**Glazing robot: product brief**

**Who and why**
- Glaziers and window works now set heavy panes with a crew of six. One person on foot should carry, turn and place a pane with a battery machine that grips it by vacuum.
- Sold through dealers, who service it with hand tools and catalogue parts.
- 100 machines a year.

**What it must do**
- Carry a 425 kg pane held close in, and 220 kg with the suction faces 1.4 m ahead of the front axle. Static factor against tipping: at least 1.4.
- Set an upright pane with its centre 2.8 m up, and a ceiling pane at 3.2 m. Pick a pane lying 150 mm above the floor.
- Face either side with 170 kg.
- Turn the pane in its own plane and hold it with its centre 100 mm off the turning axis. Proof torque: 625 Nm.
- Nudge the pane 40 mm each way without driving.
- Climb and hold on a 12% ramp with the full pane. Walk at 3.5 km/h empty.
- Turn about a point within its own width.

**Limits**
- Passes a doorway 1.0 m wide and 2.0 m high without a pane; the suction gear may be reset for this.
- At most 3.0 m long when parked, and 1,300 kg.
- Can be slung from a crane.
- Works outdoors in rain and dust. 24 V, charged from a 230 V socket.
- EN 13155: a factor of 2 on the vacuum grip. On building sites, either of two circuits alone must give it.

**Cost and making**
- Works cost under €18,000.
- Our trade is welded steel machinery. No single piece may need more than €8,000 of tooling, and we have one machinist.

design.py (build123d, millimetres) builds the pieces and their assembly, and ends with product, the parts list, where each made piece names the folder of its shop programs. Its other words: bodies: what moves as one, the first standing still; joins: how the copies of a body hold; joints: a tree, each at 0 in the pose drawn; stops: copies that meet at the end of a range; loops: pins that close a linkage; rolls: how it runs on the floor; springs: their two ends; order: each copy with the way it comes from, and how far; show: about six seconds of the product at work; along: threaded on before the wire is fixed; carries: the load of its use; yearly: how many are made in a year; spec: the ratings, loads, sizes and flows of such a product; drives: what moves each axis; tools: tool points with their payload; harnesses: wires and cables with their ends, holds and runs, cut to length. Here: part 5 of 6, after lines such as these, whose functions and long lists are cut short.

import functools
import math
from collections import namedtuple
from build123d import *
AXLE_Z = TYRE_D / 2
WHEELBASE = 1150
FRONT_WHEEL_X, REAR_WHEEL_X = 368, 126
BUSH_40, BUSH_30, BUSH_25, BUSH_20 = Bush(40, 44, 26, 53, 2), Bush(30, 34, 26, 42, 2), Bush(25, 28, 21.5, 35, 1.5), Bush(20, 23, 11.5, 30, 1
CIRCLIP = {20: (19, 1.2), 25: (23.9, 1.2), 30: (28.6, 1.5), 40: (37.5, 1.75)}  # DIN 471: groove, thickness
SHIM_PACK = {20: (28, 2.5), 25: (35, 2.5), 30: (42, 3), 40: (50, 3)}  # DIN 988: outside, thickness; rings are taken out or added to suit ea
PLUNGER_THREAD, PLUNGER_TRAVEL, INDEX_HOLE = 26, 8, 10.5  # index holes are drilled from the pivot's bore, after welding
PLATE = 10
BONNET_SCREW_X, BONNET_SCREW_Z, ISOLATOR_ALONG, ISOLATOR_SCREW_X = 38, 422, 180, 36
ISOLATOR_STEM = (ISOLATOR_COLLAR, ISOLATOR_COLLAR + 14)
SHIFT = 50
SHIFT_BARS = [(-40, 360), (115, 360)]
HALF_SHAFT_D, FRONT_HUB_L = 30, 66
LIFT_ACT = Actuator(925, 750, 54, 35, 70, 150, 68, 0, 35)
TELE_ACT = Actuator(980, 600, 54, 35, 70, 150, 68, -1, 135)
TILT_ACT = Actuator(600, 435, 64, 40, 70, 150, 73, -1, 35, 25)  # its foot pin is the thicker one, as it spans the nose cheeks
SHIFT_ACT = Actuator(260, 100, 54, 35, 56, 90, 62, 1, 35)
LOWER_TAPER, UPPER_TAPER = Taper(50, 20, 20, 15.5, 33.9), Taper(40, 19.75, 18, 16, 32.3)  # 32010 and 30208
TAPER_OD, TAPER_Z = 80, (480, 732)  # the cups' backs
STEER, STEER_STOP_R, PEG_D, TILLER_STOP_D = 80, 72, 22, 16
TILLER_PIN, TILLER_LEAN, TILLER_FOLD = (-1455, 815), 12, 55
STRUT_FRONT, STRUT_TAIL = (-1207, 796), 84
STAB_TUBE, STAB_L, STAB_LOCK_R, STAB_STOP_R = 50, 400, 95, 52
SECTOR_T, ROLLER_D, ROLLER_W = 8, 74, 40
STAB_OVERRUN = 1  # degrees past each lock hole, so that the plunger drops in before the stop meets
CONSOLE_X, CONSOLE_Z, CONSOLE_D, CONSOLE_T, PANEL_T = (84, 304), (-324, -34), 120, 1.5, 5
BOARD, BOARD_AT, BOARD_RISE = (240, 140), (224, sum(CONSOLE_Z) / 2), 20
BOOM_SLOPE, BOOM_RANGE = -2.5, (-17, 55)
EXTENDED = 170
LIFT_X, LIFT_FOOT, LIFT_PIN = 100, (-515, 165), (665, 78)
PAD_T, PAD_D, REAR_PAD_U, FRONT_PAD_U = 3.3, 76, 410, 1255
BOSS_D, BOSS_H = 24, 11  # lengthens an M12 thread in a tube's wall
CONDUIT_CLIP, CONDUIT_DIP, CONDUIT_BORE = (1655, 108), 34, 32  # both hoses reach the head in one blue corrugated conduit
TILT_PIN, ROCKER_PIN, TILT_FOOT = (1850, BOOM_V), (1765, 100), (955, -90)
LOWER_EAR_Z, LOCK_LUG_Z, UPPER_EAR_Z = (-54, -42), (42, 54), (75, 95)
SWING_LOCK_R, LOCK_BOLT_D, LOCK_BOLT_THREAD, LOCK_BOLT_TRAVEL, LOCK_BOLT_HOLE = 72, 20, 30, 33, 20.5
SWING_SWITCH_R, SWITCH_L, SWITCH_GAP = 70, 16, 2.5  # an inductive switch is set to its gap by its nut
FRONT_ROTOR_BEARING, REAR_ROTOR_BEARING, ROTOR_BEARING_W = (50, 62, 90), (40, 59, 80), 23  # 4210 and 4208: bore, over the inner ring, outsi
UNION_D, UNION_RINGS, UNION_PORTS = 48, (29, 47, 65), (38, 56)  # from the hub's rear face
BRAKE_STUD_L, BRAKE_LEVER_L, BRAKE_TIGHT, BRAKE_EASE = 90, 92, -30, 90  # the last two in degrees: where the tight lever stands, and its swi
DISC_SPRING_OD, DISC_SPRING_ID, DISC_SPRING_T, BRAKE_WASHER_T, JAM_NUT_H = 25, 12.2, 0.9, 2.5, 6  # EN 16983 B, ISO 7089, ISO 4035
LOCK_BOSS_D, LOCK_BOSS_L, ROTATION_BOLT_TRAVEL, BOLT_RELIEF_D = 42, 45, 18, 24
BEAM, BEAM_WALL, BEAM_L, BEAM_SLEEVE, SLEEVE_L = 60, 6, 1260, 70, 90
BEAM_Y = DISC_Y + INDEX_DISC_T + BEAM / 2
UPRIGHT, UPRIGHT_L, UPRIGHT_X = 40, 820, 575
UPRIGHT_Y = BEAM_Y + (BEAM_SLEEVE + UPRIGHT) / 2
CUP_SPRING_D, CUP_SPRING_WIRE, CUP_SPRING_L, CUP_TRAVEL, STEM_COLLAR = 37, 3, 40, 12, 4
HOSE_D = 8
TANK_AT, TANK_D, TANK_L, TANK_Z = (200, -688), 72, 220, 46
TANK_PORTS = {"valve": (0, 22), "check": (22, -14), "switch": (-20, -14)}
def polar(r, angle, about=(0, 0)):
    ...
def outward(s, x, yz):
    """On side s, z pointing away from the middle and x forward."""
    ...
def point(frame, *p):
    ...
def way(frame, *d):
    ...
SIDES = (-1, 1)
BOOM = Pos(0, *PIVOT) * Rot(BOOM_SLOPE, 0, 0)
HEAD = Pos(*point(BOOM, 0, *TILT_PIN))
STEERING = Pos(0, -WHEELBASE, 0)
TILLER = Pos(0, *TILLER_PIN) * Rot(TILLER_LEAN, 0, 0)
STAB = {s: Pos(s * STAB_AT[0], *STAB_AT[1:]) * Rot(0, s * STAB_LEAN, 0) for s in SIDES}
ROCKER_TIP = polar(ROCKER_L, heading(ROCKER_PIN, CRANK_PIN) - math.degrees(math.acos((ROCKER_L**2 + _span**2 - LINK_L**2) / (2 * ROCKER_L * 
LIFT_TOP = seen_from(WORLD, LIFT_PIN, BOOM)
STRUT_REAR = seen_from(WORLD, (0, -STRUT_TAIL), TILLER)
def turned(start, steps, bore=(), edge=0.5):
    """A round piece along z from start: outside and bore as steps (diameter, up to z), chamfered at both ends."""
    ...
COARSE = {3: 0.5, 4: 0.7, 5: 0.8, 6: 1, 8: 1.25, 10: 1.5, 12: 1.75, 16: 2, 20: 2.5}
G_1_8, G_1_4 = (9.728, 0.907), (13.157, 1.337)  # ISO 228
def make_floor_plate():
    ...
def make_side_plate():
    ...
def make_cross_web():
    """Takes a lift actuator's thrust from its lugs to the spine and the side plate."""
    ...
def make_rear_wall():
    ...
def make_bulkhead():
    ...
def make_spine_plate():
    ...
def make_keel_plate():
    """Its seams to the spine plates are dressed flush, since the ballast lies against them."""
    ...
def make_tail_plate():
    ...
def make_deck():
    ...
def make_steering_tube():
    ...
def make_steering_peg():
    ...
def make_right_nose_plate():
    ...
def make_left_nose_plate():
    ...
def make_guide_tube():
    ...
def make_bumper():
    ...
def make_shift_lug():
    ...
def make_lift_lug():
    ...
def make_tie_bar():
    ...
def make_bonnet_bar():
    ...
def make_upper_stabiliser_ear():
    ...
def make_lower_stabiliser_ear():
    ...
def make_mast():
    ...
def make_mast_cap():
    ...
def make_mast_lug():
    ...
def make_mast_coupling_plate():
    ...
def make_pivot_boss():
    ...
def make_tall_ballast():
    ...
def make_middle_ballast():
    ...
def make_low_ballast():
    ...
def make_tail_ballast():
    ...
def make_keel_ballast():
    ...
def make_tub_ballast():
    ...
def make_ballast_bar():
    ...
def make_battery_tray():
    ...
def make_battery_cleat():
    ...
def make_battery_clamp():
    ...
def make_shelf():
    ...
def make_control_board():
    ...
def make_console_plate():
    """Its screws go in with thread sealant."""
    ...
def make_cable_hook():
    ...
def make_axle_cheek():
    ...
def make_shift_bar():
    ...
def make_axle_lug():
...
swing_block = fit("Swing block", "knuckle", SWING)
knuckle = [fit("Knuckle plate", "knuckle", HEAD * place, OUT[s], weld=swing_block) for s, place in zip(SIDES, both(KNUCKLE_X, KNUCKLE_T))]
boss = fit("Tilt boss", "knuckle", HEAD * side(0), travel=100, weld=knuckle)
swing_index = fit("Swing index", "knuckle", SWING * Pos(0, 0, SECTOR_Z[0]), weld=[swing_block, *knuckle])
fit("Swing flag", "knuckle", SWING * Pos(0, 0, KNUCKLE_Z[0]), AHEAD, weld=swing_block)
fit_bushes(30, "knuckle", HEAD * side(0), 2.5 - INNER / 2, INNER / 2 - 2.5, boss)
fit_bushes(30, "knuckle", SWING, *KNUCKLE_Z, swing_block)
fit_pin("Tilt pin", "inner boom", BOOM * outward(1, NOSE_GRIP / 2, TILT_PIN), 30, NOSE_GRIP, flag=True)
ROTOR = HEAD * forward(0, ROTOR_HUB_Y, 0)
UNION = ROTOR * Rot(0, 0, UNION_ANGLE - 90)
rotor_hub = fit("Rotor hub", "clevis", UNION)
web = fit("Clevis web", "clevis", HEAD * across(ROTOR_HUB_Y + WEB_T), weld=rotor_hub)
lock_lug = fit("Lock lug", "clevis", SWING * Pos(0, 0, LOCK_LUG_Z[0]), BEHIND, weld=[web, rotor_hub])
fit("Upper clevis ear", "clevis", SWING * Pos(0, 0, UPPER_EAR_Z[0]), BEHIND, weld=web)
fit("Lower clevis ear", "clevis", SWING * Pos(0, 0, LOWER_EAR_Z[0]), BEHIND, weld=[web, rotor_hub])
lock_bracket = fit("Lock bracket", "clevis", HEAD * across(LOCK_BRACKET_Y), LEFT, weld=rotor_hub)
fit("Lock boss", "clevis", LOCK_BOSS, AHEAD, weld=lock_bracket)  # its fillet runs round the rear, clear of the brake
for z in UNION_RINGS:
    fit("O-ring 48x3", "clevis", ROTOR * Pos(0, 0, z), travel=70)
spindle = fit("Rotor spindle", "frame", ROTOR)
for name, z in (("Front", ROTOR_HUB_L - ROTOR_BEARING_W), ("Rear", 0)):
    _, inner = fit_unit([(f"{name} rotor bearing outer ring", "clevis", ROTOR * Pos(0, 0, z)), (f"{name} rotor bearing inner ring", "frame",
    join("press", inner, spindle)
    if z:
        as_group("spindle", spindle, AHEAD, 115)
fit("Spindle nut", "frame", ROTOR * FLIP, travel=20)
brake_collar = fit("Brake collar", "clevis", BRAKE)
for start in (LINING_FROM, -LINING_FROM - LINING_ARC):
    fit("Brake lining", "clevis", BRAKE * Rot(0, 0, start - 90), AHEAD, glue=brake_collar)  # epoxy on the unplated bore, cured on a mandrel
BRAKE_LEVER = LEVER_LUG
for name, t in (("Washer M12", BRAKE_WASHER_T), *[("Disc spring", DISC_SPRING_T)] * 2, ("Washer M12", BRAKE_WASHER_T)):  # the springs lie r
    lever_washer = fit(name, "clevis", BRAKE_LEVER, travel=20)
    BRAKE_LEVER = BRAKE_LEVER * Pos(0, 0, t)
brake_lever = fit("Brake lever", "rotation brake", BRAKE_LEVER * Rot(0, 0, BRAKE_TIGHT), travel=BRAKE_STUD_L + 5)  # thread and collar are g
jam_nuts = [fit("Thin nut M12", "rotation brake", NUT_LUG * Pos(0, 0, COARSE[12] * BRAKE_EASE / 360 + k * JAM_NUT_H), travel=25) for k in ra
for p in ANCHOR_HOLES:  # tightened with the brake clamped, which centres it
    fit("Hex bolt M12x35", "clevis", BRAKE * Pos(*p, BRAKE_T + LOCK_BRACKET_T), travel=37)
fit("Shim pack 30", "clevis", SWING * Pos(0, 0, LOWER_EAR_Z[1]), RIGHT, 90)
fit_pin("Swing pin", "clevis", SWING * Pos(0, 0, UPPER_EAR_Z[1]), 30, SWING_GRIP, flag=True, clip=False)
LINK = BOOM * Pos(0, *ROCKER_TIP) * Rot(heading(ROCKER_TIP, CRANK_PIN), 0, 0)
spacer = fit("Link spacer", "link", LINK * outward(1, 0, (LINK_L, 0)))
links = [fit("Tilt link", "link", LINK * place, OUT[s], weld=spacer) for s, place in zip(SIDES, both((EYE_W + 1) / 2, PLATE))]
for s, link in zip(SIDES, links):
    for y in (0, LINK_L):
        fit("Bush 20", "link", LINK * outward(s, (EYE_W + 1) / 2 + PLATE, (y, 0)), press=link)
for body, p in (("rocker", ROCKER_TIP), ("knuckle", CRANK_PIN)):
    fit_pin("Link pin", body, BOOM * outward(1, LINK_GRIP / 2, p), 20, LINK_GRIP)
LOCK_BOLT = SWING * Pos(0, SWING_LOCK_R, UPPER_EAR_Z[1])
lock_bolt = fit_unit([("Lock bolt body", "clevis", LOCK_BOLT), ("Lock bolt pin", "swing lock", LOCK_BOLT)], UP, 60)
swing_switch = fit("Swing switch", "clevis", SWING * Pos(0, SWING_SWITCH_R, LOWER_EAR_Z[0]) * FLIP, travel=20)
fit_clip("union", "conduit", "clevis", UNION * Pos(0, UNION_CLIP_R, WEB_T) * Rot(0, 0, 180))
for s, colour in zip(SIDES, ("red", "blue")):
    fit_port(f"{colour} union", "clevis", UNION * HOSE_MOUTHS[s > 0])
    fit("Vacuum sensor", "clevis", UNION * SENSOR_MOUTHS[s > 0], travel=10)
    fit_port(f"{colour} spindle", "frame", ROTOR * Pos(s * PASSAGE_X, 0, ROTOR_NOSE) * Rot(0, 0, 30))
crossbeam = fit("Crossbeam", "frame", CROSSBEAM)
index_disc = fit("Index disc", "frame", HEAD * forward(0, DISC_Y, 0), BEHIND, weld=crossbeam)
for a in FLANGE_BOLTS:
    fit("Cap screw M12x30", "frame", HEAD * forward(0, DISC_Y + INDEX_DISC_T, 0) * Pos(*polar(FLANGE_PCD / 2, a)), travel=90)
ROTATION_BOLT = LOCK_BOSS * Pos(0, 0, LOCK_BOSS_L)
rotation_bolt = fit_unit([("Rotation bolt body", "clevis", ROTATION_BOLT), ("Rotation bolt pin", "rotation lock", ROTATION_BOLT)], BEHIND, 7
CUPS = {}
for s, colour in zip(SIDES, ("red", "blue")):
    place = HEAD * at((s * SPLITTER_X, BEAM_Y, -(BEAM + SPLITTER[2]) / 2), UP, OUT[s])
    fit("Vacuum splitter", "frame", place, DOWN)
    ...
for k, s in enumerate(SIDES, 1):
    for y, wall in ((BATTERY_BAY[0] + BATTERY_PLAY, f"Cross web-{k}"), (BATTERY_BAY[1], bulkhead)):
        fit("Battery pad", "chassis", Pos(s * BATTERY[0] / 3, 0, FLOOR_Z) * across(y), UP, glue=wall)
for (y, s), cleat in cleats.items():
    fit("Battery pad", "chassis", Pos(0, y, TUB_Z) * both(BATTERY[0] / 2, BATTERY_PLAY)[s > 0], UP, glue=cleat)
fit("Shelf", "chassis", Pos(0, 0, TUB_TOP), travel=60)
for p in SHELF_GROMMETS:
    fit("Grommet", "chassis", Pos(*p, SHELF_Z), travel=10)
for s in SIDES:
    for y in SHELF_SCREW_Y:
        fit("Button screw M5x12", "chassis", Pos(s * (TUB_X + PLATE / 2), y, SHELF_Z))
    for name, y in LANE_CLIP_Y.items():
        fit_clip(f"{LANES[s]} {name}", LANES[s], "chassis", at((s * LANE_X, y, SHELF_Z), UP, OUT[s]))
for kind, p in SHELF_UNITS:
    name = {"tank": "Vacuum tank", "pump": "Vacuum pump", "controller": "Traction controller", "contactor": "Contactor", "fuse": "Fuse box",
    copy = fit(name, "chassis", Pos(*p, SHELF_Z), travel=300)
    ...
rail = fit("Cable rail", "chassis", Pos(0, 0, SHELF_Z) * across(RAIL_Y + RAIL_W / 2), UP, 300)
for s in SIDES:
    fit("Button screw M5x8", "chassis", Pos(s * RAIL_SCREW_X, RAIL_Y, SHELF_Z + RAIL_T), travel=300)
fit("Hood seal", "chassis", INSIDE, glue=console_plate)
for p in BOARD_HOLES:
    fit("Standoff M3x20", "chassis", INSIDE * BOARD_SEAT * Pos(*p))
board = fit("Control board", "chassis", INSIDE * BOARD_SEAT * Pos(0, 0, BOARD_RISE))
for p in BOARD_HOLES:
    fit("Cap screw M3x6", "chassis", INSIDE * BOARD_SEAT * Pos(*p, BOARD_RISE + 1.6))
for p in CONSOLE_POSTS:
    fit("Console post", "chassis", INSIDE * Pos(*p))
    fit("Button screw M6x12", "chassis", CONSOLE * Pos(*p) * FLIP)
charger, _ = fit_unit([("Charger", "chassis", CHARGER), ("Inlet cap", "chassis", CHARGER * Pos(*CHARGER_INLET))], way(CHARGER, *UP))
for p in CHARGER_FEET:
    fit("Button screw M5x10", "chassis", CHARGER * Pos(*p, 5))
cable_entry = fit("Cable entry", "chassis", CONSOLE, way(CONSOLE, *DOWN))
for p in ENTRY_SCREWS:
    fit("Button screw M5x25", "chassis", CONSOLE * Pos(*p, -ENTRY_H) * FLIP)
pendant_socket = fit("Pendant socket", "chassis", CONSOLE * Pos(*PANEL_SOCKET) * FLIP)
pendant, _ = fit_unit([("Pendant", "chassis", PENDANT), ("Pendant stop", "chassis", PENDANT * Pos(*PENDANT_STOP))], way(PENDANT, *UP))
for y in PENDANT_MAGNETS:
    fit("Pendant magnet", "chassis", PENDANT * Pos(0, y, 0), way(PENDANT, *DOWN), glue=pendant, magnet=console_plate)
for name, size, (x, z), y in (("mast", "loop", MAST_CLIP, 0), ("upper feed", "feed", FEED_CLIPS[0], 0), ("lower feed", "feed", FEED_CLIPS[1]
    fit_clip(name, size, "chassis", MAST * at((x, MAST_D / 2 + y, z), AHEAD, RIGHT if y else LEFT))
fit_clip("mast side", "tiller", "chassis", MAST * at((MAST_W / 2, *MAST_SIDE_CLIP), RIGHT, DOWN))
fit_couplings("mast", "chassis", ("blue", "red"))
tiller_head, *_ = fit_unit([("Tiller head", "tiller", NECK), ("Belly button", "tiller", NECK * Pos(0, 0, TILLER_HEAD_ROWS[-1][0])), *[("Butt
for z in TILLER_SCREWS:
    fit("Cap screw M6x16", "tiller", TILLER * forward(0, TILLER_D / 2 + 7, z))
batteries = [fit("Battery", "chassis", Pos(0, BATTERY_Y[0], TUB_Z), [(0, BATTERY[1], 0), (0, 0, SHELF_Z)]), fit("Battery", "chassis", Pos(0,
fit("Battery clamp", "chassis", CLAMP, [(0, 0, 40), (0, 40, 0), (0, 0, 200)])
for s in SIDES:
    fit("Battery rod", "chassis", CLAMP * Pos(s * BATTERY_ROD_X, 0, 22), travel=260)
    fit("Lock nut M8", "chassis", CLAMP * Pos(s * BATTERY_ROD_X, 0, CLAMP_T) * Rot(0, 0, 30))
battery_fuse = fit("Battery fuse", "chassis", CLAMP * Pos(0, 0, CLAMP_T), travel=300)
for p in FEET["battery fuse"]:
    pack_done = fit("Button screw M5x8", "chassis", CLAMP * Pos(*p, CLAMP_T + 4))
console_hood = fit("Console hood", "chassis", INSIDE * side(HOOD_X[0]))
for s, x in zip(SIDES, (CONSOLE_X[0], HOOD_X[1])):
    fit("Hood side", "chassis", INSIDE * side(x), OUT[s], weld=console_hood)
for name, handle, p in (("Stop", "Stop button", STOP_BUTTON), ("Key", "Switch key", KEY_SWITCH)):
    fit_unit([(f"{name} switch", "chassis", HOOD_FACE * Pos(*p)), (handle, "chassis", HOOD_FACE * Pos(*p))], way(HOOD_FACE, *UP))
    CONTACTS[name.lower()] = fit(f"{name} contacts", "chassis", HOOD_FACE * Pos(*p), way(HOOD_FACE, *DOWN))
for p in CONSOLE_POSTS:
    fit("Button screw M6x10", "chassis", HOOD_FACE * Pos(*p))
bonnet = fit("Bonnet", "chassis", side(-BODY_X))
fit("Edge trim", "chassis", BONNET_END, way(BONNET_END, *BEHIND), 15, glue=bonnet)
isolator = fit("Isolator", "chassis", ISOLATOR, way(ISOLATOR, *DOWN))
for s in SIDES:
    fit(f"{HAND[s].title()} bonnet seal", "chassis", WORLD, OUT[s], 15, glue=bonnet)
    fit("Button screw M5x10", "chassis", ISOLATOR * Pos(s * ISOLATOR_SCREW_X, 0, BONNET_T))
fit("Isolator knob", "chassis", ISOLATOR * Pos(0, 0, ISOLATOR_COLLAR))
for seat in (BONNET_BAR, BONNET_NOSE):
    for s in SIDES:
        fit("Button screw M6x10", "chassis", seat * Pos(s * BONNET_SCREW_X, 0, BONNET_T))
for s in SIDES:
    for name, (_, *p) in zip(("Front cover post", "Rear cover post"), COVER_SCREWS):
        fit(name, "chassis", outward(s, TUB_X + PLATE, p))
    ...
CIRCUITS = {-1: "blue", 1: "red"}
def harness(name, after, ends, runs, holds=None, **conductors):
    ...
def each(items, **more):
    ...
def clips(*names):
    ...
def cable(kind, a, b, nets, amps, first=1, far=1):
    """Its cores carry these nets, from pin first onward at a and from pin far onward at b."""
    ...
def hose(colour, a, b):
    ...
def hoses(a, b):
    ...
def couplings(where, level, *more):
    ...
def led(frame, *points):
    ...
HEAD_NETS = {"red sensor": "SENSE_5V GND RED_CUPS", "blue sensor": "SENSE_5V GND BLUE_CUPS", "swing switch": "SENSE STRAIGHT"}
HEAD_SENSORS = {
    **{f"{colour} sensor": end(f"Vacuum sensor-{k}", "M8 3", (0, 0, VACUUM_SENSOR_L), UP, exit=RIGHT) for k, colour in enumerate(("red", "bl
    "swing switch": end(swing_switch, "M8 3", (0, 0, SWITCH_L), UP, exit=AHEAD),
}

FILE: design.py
harness("Head loom", PORTS["blue spindle"]["on"], {
    **couplings("nose", "upper", "sensors"), **each(HEAD_SENSORS, keyed="by a coloured sleeve"), **{f"{colour} union": PORTS[f"{colour} union"] for colour in CIRCUITS.values()},
}, [
    ["blue nose", 107, "crown"], ["red nose", 104, "crown"], ["sensors nose", 76, "crown"],
    {"via": ["crown", 250, *led(BOOM, (0, 1565, 180), (-70, 1610, 168)), "conduit"], "cover": "black sleeve"},
    {"via": ["conduit", 670, *led(HEAD, (-102, -20, -112), (-112, 120, -250)), "union"], "cover": f"blue conduit {CONDUIT_BORE}"},  # hangs 50 mm low, to ease its bend at full tilt
    ["union", 62, "red union"], ["union", 67, "blue union"], ["union", 122, *led(HEAD, (-15, 232, -95)), "swing switch"],
    *[["union", 182, point(UNION, *polar(105, 60), z), f"{colour} sensor"] for colour, z in zip(("red", "blue"), UNION_PORTS)],
], {"crown": {"at": point(BOOM, 66, 1578, 150), "along": way(BOOM, -0.6, 0, 0.8)}, **clips("conduit", "union")}, cables=[
    *[cable(f"{len(nets.split())}x0.25 robot cable", "sensors nose", name, nets, 0.02, 1 + 3 * k) for k, (name, nets) in enumerate(HEAD_NETS.items())], *hoses("nose", "union"),
])

# ---- Cup frame
last = f"Push-in elbow-{len(CUPS)}"
for k, (s, colour) in enumerate(zip(SIDES, ("red", "blue"))):  # each circuit holds two cups that lie crosswise
    harness(f"{colour.title()} feed", PORTS[f"{colour} spindle"]["on"], {"a": PORTS[f"{colour} spindle"], "b": {**PORTS[f"{colour} feed"], "after": last}},
            [["a", 265, *led(HEAD, (s * 12, BEAM_Y + 35, 0), (s * 80, BEAM_Y + 95, -25)), "b"]], cables=[hose(colour, "a", "b")])
    harness(f"{colour.title()} lower cup", last, {"a": PORTS[f"{colour} lower"], "b": PORTS[f"lower {HAND[s]} cup"]},
            [["a", 675, *led(HEAD, (s * 158, BEAM_Y + 5, -250), (s * 250, BEAM_Y + 50, -400), (s * 400, BEAM_Y + 105, -405)), "b"]], cables=[hose(colour, "a", "b")])
    harness(f"{colour.title()} upper cup", last, {"a": PORTS[f"{colour} upper"], "b": PORTS[f"upper {HAND[-s]} cup"]},
            [["a", 340, *led(HEAD, (s * 30, BEAM_Y + 25, -50 + 8 * s), (-s * 100, BEAM_Y + 40, -5)), "beam", 435, *led(HEAD, (-s * 500, BEAM_Y + 42, 20)), "upright", 255, "b"]],
            {"beam": CLIPS[f"{HAND[-s]} beam"],
             "upright": {"tie": f"Upright-{2 - k}", "at": point(HEAD, -s * (UPRIGHT_X - (UPRIGHT + HOSE_D) / 2), UPRIGHT_Y, 125), "along": UP}}, cables=[hose(colour, "a", "b")])


# ======== List of pieces

WHITE, ZINC, S355, S235, C45, ALLOY = "#eeeeea paint", "zinc steel", "structural steel S355", "mild steel S235", "steel C45", "alloy steel 42CrMo4"
MADE = [
    (S355, WHITE, "Floor plate, Side plate, Rear wall, Bulkhead, Spine plate, Keel plate, Tail plate, Deck, Steering tube, Steering peg, Left nose plate, Right nose plate"),
    (S355, WHITE, "Guide tube, Bumper, Shift lug, Lift lug, Bonnet bar, Upper stabiliser ear, Lower stabiliser ear, Mast, Mast cap, Mast lug, Pivot boss, Console plate, Cable hook, Tie bar, Cross web"),
    (S355, WHITE, "Mast coupling plate, Nose coupling plate, Switch cheek"),
    (S355, WHITE, "Axle cheek, Axle lug, Steering blade, Steering spindle, Rear axle, Arm hub, Steering stop, Arm cheek, Arm top, Arm tab, Tiller stop, Tiller tube, Tiller boss, Tiller tab"),
    (S355, WHITE, "Tiller backing, Stop boss, Stabiliser tube, Stabiliser sector, Stabiliser boss, Stabiliser end, Roller axle, Battery tray, Battery cleat, Pad cover"),
    (S355, WHITE, "Outer boom, Boom cheek, Lift boss, Lift bridge, Lift ear, Telescope lug, Lifting eye, Cable duct, Conduit bracket, Inner boom, Boom end, Nose cheek, Nose boss, Tilt foot boss, Conduit shelf"),
    (S235, WHITE, "Boom tail, Bonnet, Tail ballast, Keel ballast"),
    (S235, "dark grey paint", "Tall ballast, Middle ballast, Low ballast, Tub ballast"),
    (S235, ZINC, "Shelf, Battery clamp, Cable rail"),
    (S355, ZINC, "Rocker, Rocker boss, Tilt link, Link spacer, Knuckle plate, Tilt boss, Swing block, Swing index, Upper clevis ear, Lower clevis ear, Clevis web, Rotor hub, Lock bracket"),
    (S355, ZINC, "Lock boss, Brake collar, Lock lug, Swing flag, Index disc, Crossbeam, Beam sleeve, Knob boss, Upright, Cup holder, Cup guide"),
    (C45, ZINC, "Front hub, Rear hub, Hub spacer, End washer, Ballast bar, Front cover post, Rear cover post, Console post, Rotor spindle"),
    ("hardened shaft steel", "chrome", "Shift bar"),
    (ALLOY, ZINC, "Boom pin, Lift pin, Tilt pin, Swing pin, Nose pin, Tilt foot pin, Link pin, Hinge pin, Fork pin, Stabiliser pin"),  # the bar is bought quenched and tempered
    (ALLOY, "chrome", "Cup stem"),
    ("stainless steel 304", "stainless steel", "Cup spring, Front shim, Rear shim"),
    ("acetal (POM)", "white plastic", "Roller, Front pad, Rear pad"),
    ("acetal (POM)", "black plastic", "Dust cap"),
    ("ABS", WHITE, "Left cover, Right cover"),
    ("steel DC01", "black paint", "Console hood, Hood side"),
    ("aluminium 6061-T6", "aluminium", "Vacuum splitter"),
    ("FR4", "green", "Control board"),
]
PIECES = {name: {"folder": name.lower().replace(" ", "_"), "material": material, "finish": finish} for material, finish, names in MADE for name in names.split(", ")}


def buy(sold_as, *parts, **more):
    """A unit as sold, and its parts: name, material, finish, grams."""
    for name, material, finish, grams in parts:
        PIECES[name] = {"bought": sold_as, "material": material, "finish": finish, "grams": grams, **more}
        more = {}


def thread(male, d, pitch, z0, z1, x=0, y=0):
    return {"male": male, "d": d, "pitch": pitch, "from": [x, y, z0], "to": [x, y, z1]}


STANDARDS = {"Hex bolt": "ISO4017", "Cap screw": "ISO4762", "Button screw": "ISO7380", "Thin nut": "ISO4035", "Lock nut": "ISO7040", "Washer": "ISO7089", "O-ring": "ORING"}

for name in PLACES:
    kind, _, size = name.rpartition(" ")
    if kind in STANDARDS:
        PIECES[name] = {"bought": f"{STANDARDS[kind]} {size}"}
    if kind == "P-clip":
        buy(f"cushioned cable clip DIN 3016, {size} mm, for M6", (name, "zinc steel", "black rubber", 6 + int(size) / 2))
PIECES.update({"Cover screw": {"bought": "ISO7380 M6x12", "finish": WHITE}, "Cover washer": {"bought": "ISO7089 M6", "finish": WHITE}, "Pad screw": {"bought": "ISO7380 M8x16", "finish": WHITE}})
PIECES.update({"Pendant magnet": {"bought": "MAGNET 30x5"}, "Stop dowel": {"bought": "ISO2338 10x18"}, "Ballast rod": {"bought": "ROD M16x370"}, "Battery rod": {"bought": "ROD M8x250"}})
for b, grams in ((BUSH_20, 11), (BUSH_25, 24), (BUSH_30, 46), (BUSH_40, 62)):
    buy(f"flanged composite bush {b.d} x {b.od} x {b.length}, flange {b.flange}", (f"Bush {b.d}", "mild steel strip with sintered bronze and PTFE lining", "tin-plated steel", grams))
    buy(f"shaft circlip DIN 471 {b.d} x {CIRCLIP[b.d][1]}", (f"Circlip {b.d}", "spring steel", "blackened steel", b.d**2 / 270), flexible=True)
    buy(f"pack of shim rings DIN 988 {b.d} x {SHIM_PACK[b.d][0]}, {SHIM_PACK[b.d][1]} in all", (f"Shim pack {b.d}", "steel", "steel", b.d / 2.5))
for name, a, rating, grams in (
    ("Lift", LIFT_ACT, "12000 N, 20 mm/s, 18 A, two Hall channels, M23 socket", (4600, 4400, 3000)), ("Telescope", TELE_ACT, "10000 N, 15 mm/s, 13 A, potentiometer, sealed socket", (4600, 4100, 2400)),
    ("Tilt", TILT_ACT, f"25000 N, 6 mm/s, 13 A, potentiometer, M12 power socket, rear eye {TILT_ACT.foot} mm", (5200, 3800, 2500)), ("Shift", SHIFT_ACT, "6000 N, 7 mm/s, 6 A, sealed socket", (2300, 800, 600)),
):
    buy(f"electric linear actuator 24 V, {rating}, stroke {a.stroke}, self-holding, with end switches", (f"{name} actuator motor", "aluminium and steel", "black paint", grams[0]),
        (f"{name} actuator tube", "aluminium", "aluminium", grams[1]), (f"{name} actuator rod", "stainless steel", "chrome", grams[2]))
buy("transaxle gear motor 24 V 1400 W, 50:1, axle load 1500 kg, with differential and spring-applied brake of 10 Nm", ("Half shaft", "steel", "steel", 1650), ("Transaxle case", "aluminium", "dark grey paint", 16000),
    ("Traction motor", "steel", "black paint", 12500), threads=[thread(False, 12, 1.75, FRONT_HUB_L - 1, FRONT_HUB_L - 27)])
buy("wheel 16 x 6.50-8, foam-filled, 4 x M12 on PCD 100, 750 kg", ("Rim", "steel", "#b4b6b8 paint", 3200), ("Tyre", "rubber", "black rubber", 10500))
RACE = ("bearing steel 100Cr6", "ground steel")
buy("taper roller bearing 32010, 50 x 80 x 20", ("Lower taper bearing cup", *RACE, 120), ("Lower taper bearing cone", *RACE, 250))
buy("taper roller bearing 30208, 40 x 80 x 19.75", ("Upper taper bearing cup", *RACE, 139), ("Upper taper bearing cone", *RACE, 281))
buy("ball bearing 6007-2RS, 35 x 62 x 14", ("Wheel bearing outer ring", *RACE, 105), ("Wheel bearing inner ring", *RACE, 55))
buy("double-row ball bearing 4210-2RS, 50 x 90 x 23", ("Front rotor bearing outer ring", *RACE, 390), ("Front rotor bearing inner ring", *RACE, 190))
buy("double-row ball bearing 4208-2RS, 40 x 80 x 23", ("Rear rotor bearing outer ring", *RACE, 300), ("Rear rotor bearing inner ring", *RACE, 200))
buy("shaft seal 60 x 80 x 8", ("Shaft seal", "rubber NBR", "black rubber", 35))
buy("slotted nut KM8, M40x1.5", ("Slotted nut KM8", "steel", ZINC, 85), threads=[thread(False, 40, 1.5, 0, 9)])
buy("self-locking slotted nut GUK M40x1.5", ("Spindle nut", "steel", ZINC, 115), threads=[thread(False, 40, 1.5, 0, 14)])
buy("parallel key DIN 6885 A 8 x 7 x 50", ("Key 8x7x50", "steel C45", "steel", 21))
buy("parallel key DIN 6885 A 10 x 8 x 40", ("Key 10x8x40", "steel C45", "steel", 24))
buy("index plunger M16x1.5, pin 10, travel 8, no rest position", ("Index plunger body", ZINC, ZINC, 38), ("Index plunger pin", "steel", "black", 38), threads=[thread(True, 16, 1.5, -1, -PLUNGER_THREAD)])
buy("spring-loaded locking bolt M30x2, hardened pin 20, travel 33", ("Lock bolt body", ZINC, ZINC, 210), ("Lock bolt pin", ALLOY, ZINC, 290), threads=[thread(True, LOCK_BOLT_THREAD, 2, -1, -19.5)])
buy("spring-loaded locking bolt M30x2, hardened pin 20, travel 18", ("Rotation bolt body", ZINC, ZINC, 245), ("Rotation bolt pin", ALLOY, ZINC, 310), threads=[thread(True, LOCK_BOLT_THREAD, 2, -1, 0.5 - LOCK_BOSS_L)])
buy("adjustable clamping lever M12 x 90, lever 92 mm, zinc", ("Brake lever", "steel and zinc die casting", "black paint", 260), threads=[thread(True, 12, 1.75, 0, -BRAKE_STUD_L)])
buy("disc spring EN 16983 B 25, 25 x 12.2 x 0.9, 1.6 mm free, 1050 N when flat", ("Disc spring", "spring steel 51CrV4", "blackened steel", 2.6))
buy("resin-bonded friction lining strip 16 x 3, cut to 191, friction 0.35 to 0.45 on dry steel, 25 MPa static", ("Brake lining", "phenolic friction material", "dark grey plastic", 17))
buy("index plunger M12, pin 8, travel 7, all stainless", ("Sleeve plunger", "stainless steel", "stainless steel", 85), threads=[thread(True, 12, 1.75, 0, -BOSS_H)])
buy("gas spring 400 N, stroke 80, 245 between its 8 mm eyes", ("Gas spring tube", "steel", "black paint", 90), ("Gas spring rod", "steel", "chrome", 55))
buy("fitted bolt M6 with a shoulder 8 x 10.2", ("Shoulder screw", "steel", "blackened steel", 11), threads=[thread(True, 6, 1, -10.2, -20)])
buy("tiller head 24 V with butterfly throttle and belly switch", ("Tiller head", "PA6-GF30", "#16181c plastic", 1700), ("Belly button", "PA6", "#c8283c plastic", 60), ("Butterfly", "PA6", "#e2641e plastic", 25))
buy("hexagon set screw with dog point DIN 561 M6 x 12", ("Dog screw", "steel", ZINC, 4), threads=[thread(True, 6, 1, 0, -9)])
buy("star knob 50, M12 with flat point", ("Lock knob", "steel and PA6", "#c8281e plastic", 60), threads=[thread(True, 12, 1.75, 0, 21)])
buy("ribbed plug for square tube 60 x 6", ("Tube plug 60", "LDPE", "grey plastic", 18))
buy("ribbed plug for a 20 mm hole", ("Hole plug", "LDPE", "grey plastic", 2))
for hand in HAND.values():
    buy(f"self-adhesive sponge EPDM seal, L-section 13 x 13, cut to 700 for the {hand} side", (f"{hand.title()} bonnet seal", "foam", "grey rubber", 25), flexible=True)
buy("rubber edge grommet strip for a 3 mm panel, cut to 96", ("Edge trim", "rubber", "grey rubber", 7), flexible=True)
buy("edge bush for square tube 30 x 2, 24 x 24 clear", ("Duct bush", "LDPE", "white plastic", 4))
buy("ribbed plug for square tube 40 x 3", ("Tube plug 40", "LDPE", "grey plastic", 9))
buy("vacuum suction plate 300 mm for glass, M16, port G1/4, slips at 2300 N in shear at -0.75 bar", ("Cup plate", "aluminium", "aluminium", 1500), ("Cup seal", "rubber EPDM", "black rubber", 700),
    threads=[thread(False, 16, 2, 0, 25), thread(False, *G_1_4, 12, 30, CUP_PORT_R)])
buy("push-in pneumatic fitting G1/8, 8 mm tube, straight", ("Push-in fitting", "brass", "nickel", 12), threads=[thread(True, *G_1_8, 0, -7)])
buy("push-in pneumatic elbow G1/4, 8 mm tube", ("Push-in elbow", "brass", "nickel", 25), threads=[thread(True, *G_1_4, 0, -8)])
buy("vacuum gauge 40 mm, -1 to 0 bar, back entry G1/8", ("Vacuum gauge", "brass and steel", "black paint", 60), threads=[thread(True, *G_1_8, 0, -7)])
buy("two-stage diaphragm vacuum pump 24 V 60 W, 30 l/min, to -0.95 bar, on rubber feet, sealed socket", ("Vacuum pump", "aluminium", "aluminium", 1500))
buy("vacuum tank 0.7 litre, 3 x G1/4", ("Vacuum tank", "aluminium", "#2a5caa paint", 700),
    threads=[{"male": False, "d": G_1_4[0], "pitch": G_1_4[1], "from": [x, TANK_L, TANK_Z + z], "to": [x, TANK_L - 12, TANK_Z + z]} for x, z in TANK_PORTS.values()])
buy("check valve G1/4, 8 mm tube", ("Check valve", "brass", "brass", 35), threads=[thread(True, *G_1_4, 0, -9)])
buy("vacuum switch G1/4, 24 V, closes at -0.85 bar and opens at -0.8, M8 socket", ("Vacuum switch", "brass", "black plastic", 70), threads=[thread(True, *G_1_4, 0, -9)])
buy("latching 3/2 solenoid valve for vacuum, G1/4, two pulse coils 24 V 6 W, stays as set without power, M8 socket", ("Grip valve", "brass", "black paint", 240), threads=[thread(True, *G_1_4, 0, -9), thread(False, *G_1_4, 35, 46)])
buy("in-line vacuum filter G1/4, 8 mm tube", ("Vacuum filter", "PC", "light grey plastic", 30), threads=[thread(True, *G_1_4, 0, -9)])
buy("deep-cycle AGM battery 12 V 110 Ah, M8 terminals, two handles", ("Battery", "lead in PP", "dark grey plastic", 32000))
buy("self-adhesive sponge EPDM pad 90 x 25 x 8", ("Battery pad", "foam", "black rubber", 3), flexible=True)
buy("fuse box 32 V with fuses of 125 A (M8) and 20 A (M6)", ("Fuse box", "PA6", "black plastic", 150))
buy("battery fuse holder 32 V with fuses of 150 A (M8) and 15 A (M6)", ("Battery fuse", "PA6", "black plastic", 130))
buy("contactor 24 V 125 A, coil 7 W with sealed socket", ("Contactor", "steel", "grey plastic", 430))
buy("traction controller 24 V, 190 A for 60 s, battery current limit, IP65, studs B+ B- M1 M2, with ramps, brake output and inputs for creep, tiller switch and charger inhibit", ("Traction controller", "aluminium", "black plastic", 1100))
buy("battery isolator switch 24 V 125 A, short neck, mushroom knob", ("Isolator", "PA6", "black plastic", 320), ("Isolator knob", "PA6", "#d03a22 plastic", 50),
    threads=[thread(True, 8, 1.25, *ISOLATOR_STEM), *[thread(False, 5, 0.8, 0, -8, s * ISOLATOR_SCREW_X) for s in SIDES]])
PIECES["Isolator knob"]["threads"] = [thread(False, 8, 1.25, 0, 17)]
buy("mushroom emergency stop switch 24 V 6 A, M22, IP65, two positively opening contacts", ("Stop switch", "PA6", "black plastic", 14), ("Stop button", "PA6", "#a02018 plastic", 14), ("Stop contacts", "PA6", "grey plastic", 21),
    threads=[thread(True, 22, 1.5, -0.5, -14)])
buy("key switch 24 V 6 A, M22, IP65, three positions, two closing contacts", ("Key switch", "PA6", "black plastic", 40), ("Switch key", "brass", "nickel", 8), ("Key contacts", "PA6", "grey plastic", 21),
    threads=[thread(True, 22, 1.5, -0.5, -14)])
for name in ("Stop contacts", "Key contacts"):
    PIECES[name]["threads"] = [thread(False, 22, 1.5, -CONSOLE_T, -14)]
buy("battery charger 230 V to 24 V 8 A, IP65, with capped C14 inlet, fused output and mains contact", ("Charger", "aluminium", "aluminium", 1300), ("Inlet cap", "rubber", "black rubber", 5))
buy("split cable entry frame IP65, 220 x 46, with gasket and slit multi-cable inserts that grip the cables", ("Cable entry", "PA6", "black plastic", 190))
buy("self-adhesive closed-cell EPDM seal 10 x 6, cut to 1020", ("Hood seal", "foam", "black rubber", 10), flexible=True)
buy("panel socket M12, 8 poles, IP67, M16x1.5, with leads", ("Pendant socket", "brass", "nickel", 25), threads=[thread(True, 16, 1.5, 0, PANEL_SOCKET_ENDS[0])])
buy("bulkhead connector M12, 8 poles, plug to socket, IP67, M16x1.5", ("Bulkhead connector", "brass", "nickel", 35), threads=[thread(True, 16, 1.5, 0, COUPLING_ENDS["lower"])])
buy("push-in bulkhead union for 8 mm tube, M16x1.5", ("Bulkhead union", "brass", "nickel", 35), threads=[thread(True, 16, 1.5, 0, COUPLING_ENDS["lower"])])
buy("two-axis inclinometer 5 V, 30 degrees each way, pulse-width outputs, IP67, M12 socket", ("Inclinometer", "aluminium", "black paint", 70))
buy("wired pendant 24 V, ten keys of which one latches to allow release, emergency stop with two opening contacts, display with battery gauge, M12 socket, magnetic back", ("Pendant", "ABS", "dark grey plastic", 420), ("Pendant stop", "PA6", "red plastic", 10))
buy("load measuring pin 20 mm, 20 kN, 5 V, output 0.5 to 4.5 V, M8 socket", ("Load pin", "stainless steel 17-4PH", "stainless steel", 300))
for name, length in (("Swing switch", 15), ("Tiller switch", 8)):
    buy(f"inductive proximity switch M12x1 x {length + SWITCH_L}, 4 mm, two-wire, 24 V, M8 socket", (name, "brass", "nickel", 20), threads=[thread(True, 12, 1, 0, -length)])
buy("vacuum sensor G1/8, -1 to 0 bar, 5 V, output 0.5 to 4.5 V, M8 socket", ("Vacuum sensor", "stainless steel", "stainless steel", 25), threads=[thread(True, *G_1_8, 0, -7)])
buy("vacuum alarm 24 V 3 W, works down to 7 V, two lamps and a sounder, M8 socket", ("Alarm sounder", "ABS", "black plastic", 110), ("Alarm lamp", "PC", "white plastic", 15))
buy("rubber grommet for a 30 mm hole, 30 x 24, 5 mm panel", ("Grommet", "rubber", "black rubber", 5), flexible=True)
buy("rubber grommet for a 30 mm hole, 30 x 24, 3 mm panel", ("Tiller grommet", "rubber", "black rubber", 4), flexible=True)
buy("hexagon standoff M3 x 20, male and female", ("Standoff M3x20", "brass", "nickel", 4), threads=[thread(True, 3, 0.5, 0, -PANEL_T), thread(False, 3, 0.5, BOARD_RISE - 7, BOARD_RISE)])

# ======== Joints


def hinge(name, on, moves, place, axis=RIGHT, **more):
    return {"name": name, "type": "hinge", "on": on, "moves": moves, "at": point(place, 0, 0, 0), "axis": way(place, *axis), **more}


def slide(name, on, moves, place, ends, **more):
    return {"name": name, "type": "slide", "on": on, "moves": moves, "at": point(place, 0, 0, 0), "axis": way(place, *UP), "range": [round(e, 2) for e in ends], **more}

def strut(name, on, place, length, closed, stroke):
    """The two joints of an actuator or gas spring that swings on its rear pin."""
    return [hinge(f"{name} foot", on, f"{name} tube", place), slide(f"{name} stroke", f"{name} tube", f"{name} rod", place, (closed - length, closed + stroke - length))]


STAB_RANGE = [-STAB_OVERRUN, 90 + STAB_OVERRUN]
JOINTS = [
    slide("side shift", "chassis", "axle", outward(1, 0, SHIFT_BARS[0]), (-SHIFT, SHIFT)),
    *strut("shift", "chassis", SHIFT_DRIVE, SHIFT_ACT.closed + SHIFT, *SHIFT_ACT[:2]),
    *[hinge(f"{HAND[s]} front wheel", "axle", f"{HAND[s]} front wheel", Pos(s * FRONT_WHEEL_X, 0, AXLE_Z)) for s in SIDES],
    hinge("steering", "chassis", "steering", STEERING * Pos(0, 0, TAPER_Z[1]), UP, range=[-STEER, STEER], holds_by="hand"),
    *[hinge(f"{HAND[s]} rear wheel", "steering", f"{HAND[s]} rear wheel", Pos(s * REAR_WHEEL_X, -WHEELBASE, AXLE_Z)) for s in SIDES],
    hinge("tiller", "steering", "tiller", TILLER, range=[0, TILLER_FOLD], holds_by=gas_spring),
    *strut("strut", "steering", toward(STRUT_FRONT, STRUT_REAR), math.dist(STRUT_FRONT, STRUT_REAR), 165, 80),
    hinge("lift", "chassis", "boom", BOOM, range=[a - BOOM_SLOPE for a in BOOM_RANGE]),
    *[joint for s in SIDES for joint in strut(f"{HAND[s]} lift", "chassis", LIFT_DRIVES[s], math.dist(LIFT_FOOT, LIFT_TOP), *LIFT_ACT[:2])],
    slide("telescope", "boom", "inner boom", TUBES * Pos(0, 0, FRONT_PAD_U), (-EXTENDED, TELE_ACT.stroke - EXTENDED)),
    *strut("telescope", "boom", TELE_DRIVE, TELE_ACT.closed + EXTENDED, *TELE_ACT[:2]),
    hinge("tilt", "inner boom", "knuckle", HEAD, range=[-90, 90]),
    hinge("rocker", "inner boom", "rocker", ROCKER),
    hinge("link", "rocker", "link", LINK),
    *strut("tilt", "inner boom", TILT_DRIVE, math.dist(TILT_FOOT, ROCKER_TIP), *TILT_ACT[:2]),
    hinge("swing", "knuckle", "clevis", SWING, UP, range=[-90, 90], after={"swing lock": LOCK_BOLT_TRAVEL}, holds_by=[lock_bolt[1], swing_index]),
    slide("swing lock", "clevis", "swing lock", LOCK_BOLT, (0, LOCK_BOLT_TRAVEL), holds_by="hand"),  # its spring shoots it home when it is let go
    hinge("rotation", "clevis", "frame", ROTOR, UP, after={"rotation lock": ROTATION_BOLT_TRAVEL, "rotation brake": BRAKE_EASE}, holds_by=[rotation_bolt[1], index_disc]),
    slide("rotation lock", "clevis", "rotation lock", ROTATION_BOLT, (0, ROTATION_BOLT_TRAVEL), holds_by=rotation_bolt),
    hinge("rotation brake", "clevis", "rotation brake", BRAKE_LEVER, UP, type="screw", pitch=COARSE[12], range=[0, BRAKE_EASE]),
    *[slide(body, "frame", body, cup["axis"] * FLIP, (0, CUP_TRAVEL)) for body, cup in CUPS.items()],
    *[hinge(f"{HAND[s]} stabiliser", "chassis", f"{HAND[s]} stabiliser", STAB[s], (0, 0, s), range=STAB_RANGE, after={f"{HAND[s]} stabiliser lock": PLUNGER_TRAVEL},
            holds_by=[LOCKS[f"{HAND[s]} stabiliser"][1], STABILISER_STOPS[s][0]]) for s in SIDES],
    *[hinge(f"{HAND[s]} roller", f"{HAND[s]} stabiliser", f"{HAND[s]} roller", STAB[s] * Pos(0, -STAB_L - PLATE - ROLLER_W / 2, 0), AHEAD) for s in SIDES],
    *[slide(f"{name} lock", "chassis", f"{name} lock", place, (0, PLUNGER_TRAVEL), holds_by=pair) for (name, pair), place in zip(LOCKS.items(), PLACES["Index plunger body"])],
]
STOPS = [
    *[("side shift", s * SHIFT, shift_actuator[1:]) for s in SIDES],
    *[("steering", s * STEER, [steering_stop, peg]) for s in SIDES],
    ("tiller", 0, [tiller, arm_top]), ("tiller", TILLER_FOLD, [tiller, tiller_stop]),
    *[("telescope", out - EXTENDED, telescope_actuator[1:]) for out in (0, TELE_ACT.stroke)],
    *[("swing", -s * 90, [lock_lug, cheek]) for s, cheek in zip(SIDES, knuckle)],
    ("rotation brake", 0, [brake_lever, lever_washer]), ("rotation brake", BRAKE_EASE, [jam_nuts[0], brake_collar]),
    *[(f"{HAND[s]} stabiliser", end, STABILISER_STOPS[s]) for s in SIDES for end in STAB_RANGE],
    *[(body, end, cup[key]) for body, cup in CUPS.items() for end, key in ((0, "out"), (CUP_TRAVEL, "in"))],
]
# At the alarm's -0.75 bar the two cups of one circuit hold 4.6 kN, and all four 9.2 kN. EN 13155 asks a factor of 2, on a building site of each circuit alone.
# With the key at "site" the load limiter therefore stops at 235 kg. At "full", for a fenced works or a pane strapped to the crossbeam, the four cups' factor is 2.2,
# and it allows 425 kg with the telescope in, 370 kg as drawn and 250 kg at full reach, with a factor of 1.5 against tipping. With the head swung it allows 200 kg. On a slope it allows less than each of these, unless the head is straight and points uphill.
PAYLOAD = 425
OFF_CENTRE, PROOF_FACTOR = 100, 1.5  # the pane's centre may lie so far off the rotation axis; lock and brake are each proved alone


def placed(name, piece):
    return [place * piece for place in PLACES[name]]


if __name__ == "__main__":
    assembly = Compound(children=[
        *placed("Floor plate", make_floor_plate()),  # Floor plate
        *placed("Rear wall", make_rear_wall()),  # Rear wall
        *placed("Bulkhead", make_bulkhead()),  # Bulkhead
        *placed("Lift lug", make_lift_lug()),  # Lift lug
        *placed("Spine plate", make_spine_plate()),  # Spine plate
        *placed("Keel plate", make_keel_plate()),  # Keel plate
        *placed("Tail ballast", make_tail_ballast()),  # Tail ballast
        *placed("Keel ballast", make_keel_ballast()),  # Keel ballast
        *placed("Mast", make_mast()),  # Mast
        *placed("Tail plate", make_tail_plate()),  # Tail plate
        *placed("Deck", make_deck()),  # Deck
        *placed("Steering tube", make_steering_tube()),  # Steering tube
        *placed("Steering peg", make_steering_peg()),  # Steering peg
        *placed("Tie bar", make_tie_bar()),  # Tie bar
        *placed("Bonnet bar", make_bonnet_bar()),  # Bonnet bar
        *placed("Mast cap", make_mast_cap()),  # Mast cap
        *placed("Mast lug", make_mast_lug()),  # Mast lug
        *placed("Pivot boss", make_pivot_boss()),  # Pivot boss
        *placed("Console plate", make_console_plate()),  # Console plate
        *placed("Cable hook", make_cable_hook()),  # Cable hook
        *placed("Mast coupling plate", make_mast_coupling_plate()),  # Mast coupling plate
        *placed("Cross web", make_cross_web()),  # Cross web
        *placed("Side plate", make_side_plate()),  # Side plate
        *placed("Upper stabiliser ear", make_upper_stabiliser_ear()),  # Upper stabiliser ear
        *placed("Lower stabiliser ear", make_lower_stabiliser_ear()),  # Lower stabiliser ear
        *placed("Left nose plate", make_left_nose_plate()),  # Left nose plate
        *placed("Right nose plate", make_right_nose_plate()),  # Right nose plate
        *placed("Shift lug", make_shift_lug()),  # Shift lug
        *placed("Guide tube", make_guide_tube()),  # Guide tube
        *placed("Bumper", make_bumper()),  # Bumper
        *placed("Bush 40", make_bush(BUSH_40)),  # Bush 40
        *placed("Hex bolt M10x16", make_hex_bolt(10, 16)),  # Hex bolt M10x16
        *placed("Hole plug", make_hole_plug()),  # Hole plug
        *placed("P-clip 18", make_clip(18)),  # P-clip 18
        *placed("Button screw M6x8", make_button_screw(6, 8)),  # Button screw M6x8
        *placed("Shift bar", make_shift_bar()),  # Shift bar
        *placed("Axle cheek", make_axle_cheek()),  # Axle cheek
        *placed("Axle lug", make_axle_lug()),  # Axle lug
        *placed("End washer", make_end_washer()),  # End washer
        *placed("Hex bolt M12x25", make_hex_bolt(12, 25)),  # Hex bolt M12x25
        *placed("Shift actuator motor", make_actuator_motor(SHIFT_ACT)),  # Shift actuator motor
        *placed("Shift actuator tube", make_actuator_tube(SHIFT_ACT)),  # Shift actuator tube
        *placed("Shift actuator rod", make_actuator_rod(SHIFT_ACT)),  # Shift actuator rod
        *placed("Fork pin", make_fork_pin()),  # Fork pin
        *placed("Shim pack 20", make_shim_pack(20)),  # Shim pack 20
        *placed("Circlip 20", make_circlip(20)),  # Circlip 20
        *placed("Transaxle case", make_transaxle_case()),  # Transaxle case
        *placed("Traction motor", make_traction_motor()),  # Traction motor
        *placed("Half shaft", make_half_shaft()),  # Half shaft
        *placed("Hex bolt M12x90", make_hex_bolt(12, 90)),  # Hex bolt M12x90
        *placed("Key 8x7x50", make_key(8, 7, 50)),  # Key 8x7x50
        *placed("Front hub", make_front_hub()),  # Front hub
        *placed("Rim", make_rim()),  # Rim
        *placed("Tyre", make_tyre()),  # Tyre
        *placed("Hex bolt M12x20", make_hex_bolt(12, 20)),  # Hex bolt M12x20
        *placed("Lower taper bearing cup", make_taper_cup(LOWER_TAPER)),  # Lower taper bearing cup

        *placed("Lower taper bearing cone", make_taper_cone(LOWER_TAPER)),  # Lower taper bearing cone
        *placed("Upper taper bearing cup", make_taper_cup(UPPER_TAPER)),  # Upper taper bearing cup
        *placed("Upper taper bearing cone", make_taper_cone(UPPER_TAPER)),  # Upper taper bearing cone
        *placed("Shaft seal", make_shaft_seal()),  # Shaft seal
        *placed("Steering blade", make_steering_blade()),  # Steering blade
        *placed("Steering spindle", make_steering_spindle()),  # Steering spindle
        *placed("Rear axle", make_rear_axle()),  # Rear axle
        *placed("Slotted nut KM8", make_slotted_nut(40, 58, 9)),  # Slotted nut KM8
        *placed("Dust cap", make_dust_cap()),  # Dust cap
        *placed("Key 10x8x40", make_key(10, 8, 40)),  # Key 10x8x40
        *placed("Arm hub", make_arm_hub()),  # Arm hub
        *placed("Steering stop", make_steering_stop()),  # Steering stop
        *placed("Arm cheek", make_arm_cheek()),  # Arm cheek
        *placed("Switch cheek", make_switch_cheek()),  # Switch cheek
        *placed("Tiller switch", make_tiller_switch()),  # Tiller switch
        *placed("Arm top", make_arm_top()),  # Arm top
        *placed("Arm tab", make_arm_tab()),  # Arm tab
        *placed("Tiller stop", make_tiller_stop()),  # Tiller stop
        *placed("P-clip 7", make_clip(7)),  # P-clip 7
        *placed("Rear hub", make_rear_hub()),  # Rear hub
        *placed("Wheel bearing outer ring", make_wheel_bearing_outer_ring()),  # Wheel bearing outer ring
        *placed("Wheel bearing inner ring", make_wheel_bearing_inner_ring()),  # Wheel bearing inner ring
        *placed("Hub spacer", make_hub_spacer()),  # Hub spacer
        *placed("Tiller tube", make_tiller_tube()),  # Tiller tube
        *placed("Tiller boss", make_tiller_boss()),  # Tiller boss
        *placed("Tiller tab", make_tiller_tab()),  # Tiller tab
        *placed("Tiller backing", make_tiller_backing()),  # Tiller backing
        *placed("Bush 20", make_bush(BUSH_20)),  # Bush 20
        *placed("Tiller grommet", make_grommet(3)),  # Tiller grommet
        *placed("Tiller head", make_tiller_head()),  # Tiller head
        *placed("Belly button", make_belly_button()),  # Belly button
        *placed("Butterfly", make_butterfly()),  # Butterfly
        *placed("Cap screw M6x16", make_cap_screw(6, 16)),  # Cap screw M6x16
        *placed("Gas spring tube", make_gas_spring_tube()),  # Gas spring tube
        *placed("Gas spring rod", make_gas_spring_rod()),  # Gas spring rod
        *placed("Shoulder screw", make_shoulder_screw()),  # Shoulder screw
        *placed("Hinge pin", make_hinge_pin()),  # Hinge pin
        *placed("Stabiliser tube", make_stabiliser_tube()),  # Stabiliser tube
        *placed("Stabiliser sector", make_stabiliser_sector()),  # Stabiliser sector
        *placed("Stabiliser boss", make_stabiliser_boss()),  # Stabiliser boss
        *placed("Stabiliser end", make_stabiliser_end()),  # Stabiliser end
        *placed("Roller axle", make_roller_axle()),  # Roller axle
        *placed("Roller", make_roller()),  # Roller
        *placed("Bush 25", make_bush(BUSH_25)),  # Bush 25
        *placed("Stabiliser pin", make_stabiliser_pin()),  # Stabiliser pin
        *placed("Shim pack 25", make_shim_pack(25)),  # Shim pack 25
        *placed("Circlip 25", make_circlip(25)),  # Circlip 25
        *placed("Stop dowel", turned(0, [(10, 18)])),  # Stop dowel
        *placed("Tub ballast", make_tub_ballast()),  # Tub ballast
        *placed("Ballast rod", shank(16, 370)),  # Ballast rod
        *placed("Ballast bar", make_ballast_bar()),  # Ballast bar
        *placed("Lock nut M16", make_nut(16, insert=4.8)),  # Lock nut M16
        *placed("Tall ballast", make_tall_ballast()),  # Tall ballast
        *placed("Middle ballast", make_middle_ballast()),  # Middle ballast
        *placed("Low ballast", make_low_ballast()),  # Low ballast
        *placed("Lift actuator motor", make_actuator_motor(LIFT_ACT)),  # Lift actuator motor
        *placed("Lift actuator tube", make_actuator_tube(LIFT_ACT)),  # Lift actuator tube
        *placed("Lift actuator rod", make_actuator_rod(LIFT_ACT)),  # Lift actuator rod
        *placed("Load pin", make_load_pin()),  # Load pin
        *placed("Lift pin", make_lift_pin()),  # Lift pin
        *placed("Cap screw M6x12", make_cap_screw(6, 12)),  # Cap screw M6x12
        *placed("Outer boom", make_outer_boom()),  # Outer boom
        *placed("Telescope lug", make_telescope_lug()),  # Telescope lug
        *placed("Boom cheek", make_boom_cheek()),  # Boom cheek
        *placed("Lift boss", make_lift_boss()),  # Lift boss
        *placed("Lift bridge", make_lift_bridge()),  # Lift bridge
        *placed("Lift ear", make_lift_ear()),  # Lift ear
        *placed("Boom tail", make_boom_tail()),  # Boom tail
        *placed("Lifting eye", make_lifting_eye()),  # Lifting eye
        *placed("Cable duct", make_cable_duct()),  # Cable duct
        *placed("Conduit bracket", make_conduit_bracket()),  # Conduit bracket
        *placed("Stop boss", make_stop_boss()),  # Stop boss
        *placed("Duct bush", make_duct_bush()),  # Duct bush
        *placed("P-clip 22", make_clip(22)),  # P-clip 22
        *placed("P-clip 12", make_clip(12)),  # P-clip 12
        *placed("P-clip 30", make_clip(30)),  # P-clip 30
        *placed("Alarm sounder", make_alarm_sounder()),  # Alarm sounder
        *placed("Alarm lamp", make_alarm_lamp()),  # Alarm lamp
        *placed("Cap screw M3x8", make_cap_screw(3, 8)),  # Cap screw M3x8
        *placed("Boom pin", make_boom_pin()),  # Boom pin
        *placed("Shim pack 40", make_shim_pack(40)),  # Shim pack 40
        *placed("Circlip 40", make_circlip(40)),  # Circlip 40
        *placed("Inner boom", make_inner_boom()),  # Inner boom
        *placed("Boom end", make_boom_end()),  # Boom end
        *placed("Nose cheek", make_nose_cheek()),  # Nose cheek
        *placed("Tilt foot boss", make_tilt_foot_boss()),  # Tilt foot boss
        *placed("Nose boss", make_nose_boss()),  # Nose boss
        *placed("Conduit shelf", make_conduit_shelf()),  # Conduit shelf
        *placed("Nose coupling plate", make_nose_coupling_plate()),  # Nose coupling plate
        *placed("Bulkhead connector", make_bulkhead_connector()),  # Bulkhead connector
        *placed("Bulkhead union", make_bulkhead_union()),  # Bulkhead union
        *placed("P-clip 42", make_clip(42)),  # P-clip 42
        *placed("P-clip 10", make_clip(10)),  # P-clip 10
        *placed("Rear shim", make_rear_shim()),  # Rear shim
        *placed("Rear pad", make_rear_pad()),  # Rear pad
        *placed("Front shim", make_front_shim()),  # Front shim
        *placed("Front pad", make_front_pad()),  # Front pad
        *placed("Pad cover", make_pad_cover()),  # Pad cover
        *placed("Pad screw", make_button_screw(8, 16)),  # Pad screw
        *placed("Telescope actuator motor", make_actuator_motor(TELE_ACT)),  # Telescope actuator motor
        *placed("Telescope actuator tube", make_actuator_tube(TELE_ACT)),  # Telescope actuator tube
        *placed("Telescope actuator rod", make_actuator_rod(TELE_ACT)),  # Telescope actuator rod
        *placed("Nose pin", make_nose_pin()),  # Nose pin
        *placed("Tilt actuator motor", make_actuator_motor(TILT_ACT)),  # Tilt actuator motor
        *placed("Tilt actuator tube", make_actuator_tube(TILT_ACT)),  # Tilt actuator tube
        *placed("Tilt actuator rod", make_actuator_rod(TILT_ACT)),  # Tilt actuator rod
        *placed("Tilt foot pin", make_tilt_foot_pin()),  # Tilt foot pin
        *placed("Rocker boss", make_rocker_boss()),  # Rocker boss
        *placed("Rocker", make_rocker()),  # Rocker
        *placed("Swing block", make_swing_block()),  # Swing block
        *placed("Knuckle plate", make_knuckle_plate()),  # Knuckle plate
        *placed("Tilt boss", make_tilt_boss()),  # Tilt boss
        *placed("Swing index", make_swing_index()),  # Swing index
        *placed("Swing flag", make_swing_flag()),  # Swing flag
        *placed("Bush 30", make_bush(BUSH_30)),  # Bush 30
        *placed("Tilt pin", make_tilt_pin()),  # Tilt pin
        *placed("Shim pack 30", make_shim_pack(30)),  # Shim pack 30
        *placed("Circlip 30", make_circlip(30)),  # Circlip 30
        *placed("Rotor hub", make_rotor_hub()),  # Rotor hub
        *placed("Clevis web", make_clevis_web()),  # Clevis web
        *placed("Lock lug", make_lock_lug()),  # Lock lug
        *placed("Upper clevis ear", make_upper_clevis_ear()),  # Upper clevis ear
        *placed("Lower clevis ear", make_lower_clevis_ear()),  # Lower clevis ear
        *placed("Lock bracket", make_lock_bracket()),  # Lock bracket
        *placed("Lock boss", make_lock_boss()),  # Lock boss
        *placed("Rotor spindle", make_rotor_spindle()),  # Rotor spindle
        *placed("O-ring 48x3", make_o_ring(UNION_D, 3)),  # O-ring 48x3
        *placed("Front rotor bearing outer ring", make_rotor_outer_ring(FRONT_ROTOR_BEARING)),  # Front rotor bearing outer ring
        *placed("Front rotor bearing inner ring", make_rotor_inner_ring(FRONT_ROTOR_BEARING)),  # Front rotor bearing inner ring
        *placed("Rear rotor bearing outer ring", make_rotor_outer_ring(REAR_ROTOR_BEARING)),  # Rear rotor bearing outer ring
        *placed("Rear rotor bearing inner ring", make_rotor_inner_ring(REAR_ROTOR_BEARING)),  # Rear rotor bearing inner ring
        *placed("Spindle nut", make_slotted_nut(40, 58, 14)),  # Spindle nut
        *placed("Brake collar", make_brake_collar()),  # Brake collar
        *placed("Brake lining", make_brake_lining()),  # Brake lining
        *placed("Disc spring", make_disc_spring()),  # Disc spring
        *placed("Brake lever", make_brake_lever()),  # Brake lever
        *placed("Thin nut M12", make_nut(12, JAM_NUT_H)),  # Thin nut M12
        *placed("Hex bolt M12x35", make_hex_bolt(12, 35)),  # Hex bolt M12x35
        *placed("Rotation bolt body", make_lock_bolt_body(LOCK_BOSS_L, ROTATION_BOLT_TRAVEL)),  # Rotation bolt body
        *placed("Rotation bolt pin", make_lock_bolt_pin(LOCK_BOSS_L, ROTATION_BOLT_TRAVEL)),  # Rotation bolt pin
        *placed("Swing pin", make_swing_pin()),  # Swing pin
        *placed("Link spacer", make_link_spacer()),  # Link spacer
        *placed("Tilt link", make_tilt_link()),  # Tilt link
        *placed("Link pin", make_link_pin()),  # Link pin
        *placed("Lock bolt body", make_lock_bolt_body(UPPER_EAR_Z[1] - UPPER_EAR_Z[0], LOCK_BOLT_TRAVEL)),  # Lock bolt body
        *placed("Lock bolt pin", make_lock_bolt_pin(UPPER_EAR_Z[1] - UPPER_EAR_Z[0], LOCK_BOLT_TRAVEL)),  # Lock bolt pin
        *placed("Swing switch", make_swing_switch()),  # Swing switch
        *placed("Vacuum sensor", make_vacuum_sensor()),  # Vacuum sensor
        *placed("Thin nut M16x1.5", make_nut(16, 8)),  # Thin nut M16x1.5
        *placed("Index plunger body", make_index_plunger_body()),  # Index plunger body
        *placed("Index plunger pin", make_index_plunger_pin()),  # Index plunger pin
        *placed("Push-in fitting", make_push_in_fitting()),  # Push-in fitting
        *placed("Crossbeam", make_crossbeam()),  # Crossbeam
        *placed("Index disc", make_index_disc()),  # Index disc
        *placed("Cap screw M12x30", make_cap_screw(12, 30)),  # Cap screw M12x30
        *placed("Vacuum splitter", make_vacuum_splitter()),  # Vacuum splitter
        *placed("Cap screw M6x50", make_cap_screw(6, 50)),  # Cap screw M6x50
        *placed("Vacuum gauge", make_vacuum_gauge()),  # Vacuum gauge
        *placed("P-clip 8", make_clip(8)),  # P-clip 8
        *placed("Beam sleeve", make_beam_sleeve()),  # Beam sleeve
        *placed("Upright", make_upright()),  # Upright
        *placed("Knob boss", make_knob_boss()),  # Knob boss
        *placed("Sleeve plunger", make_sleeve_plunger()),  # Sleeve plunger
        *placed("Lock knob", make_lock_knob()),  # Lock knob
        *placed("Tube plug 60", make_tube_plug(BEAM, BEAM_WALL)),  # Tube plug 60
        *placed("Cup holder", make_cup_holder()),  # Cup holder
        *placed("Cup guide", make_cup_guide()),  # Cup guide
        *placed("Hex bolt M10x65", make_hex_bolt(10, 65)),  # Hex bolt M10x65
        *placed("Lock nut M10", make_nut(10, insert=3)),  # Lock nut M10
        *placed("Tube plug 40", make_tube_plug(UPRIGHT, 3)),  # Tube plug 40
        *placed("Cup spring", make_cup_spring()),  # Cup spring
        *placed("Cup stem", make_cup_stem()),  # Cup stem
        *placed("Dog screw", make_dog_screw()),  # Dog screw
        *placed("Washer M12", make_washer(12)),  # Washer M12
        *placed("Lock nut M12", make_nut(12, insert=3.6)),  # Lock nut M12
        *placed("Cup plate", make_cup_plate()),  # Cup plate
        *placed("Cup seal", make_cup_seal()),  # Cup seal
        *placed("Push-in elbow", make_push_in_elbow()),  # Push-in elbow
        *placed("Battery tray", make_battery_tray()),  # Battery tray
        *placed("Battery cleat", make_battery_cleat()),  # Battery cleat
        *placed("Battery", make_battery()),  # Battery
        *placed("Battery pad", make_battery_pad()),  # Battery pad
        *placed("Battery clamp", make_battery_clamp()),  # Battery clamp
        *placed("Battery rod", shank(8, 250)),  # Battery rod
        *placed("Lock nut M8", make_nut(8, insert=2.4)),  # Lock nut M8
        *placed("Battery fuse", make_battery_fuse()),  # Battery fuse
        *placed("Shelf", make_shelf()),  # Shelf
        *placed("Grommet", make_grommet(PANEL_T)),  # Grommet
        *placed("Button screw M5x12", make_button_screw(5, 12)),  # Button screw M5x12
        *placed("Standoff M3x20", make_standoff()),  # Standoff M3x20
        *placed("Control board", make_control_board()),  # Control board
        *placed("Cap screw M3x6", make_cap_screw(3, 6)),  # Cap screw M3x6
        *placed("Vacuum tank", make_vacuum_tank()),  # Vacuum tank
        *placed("Check valve", make_check_valve()),  # Check valve
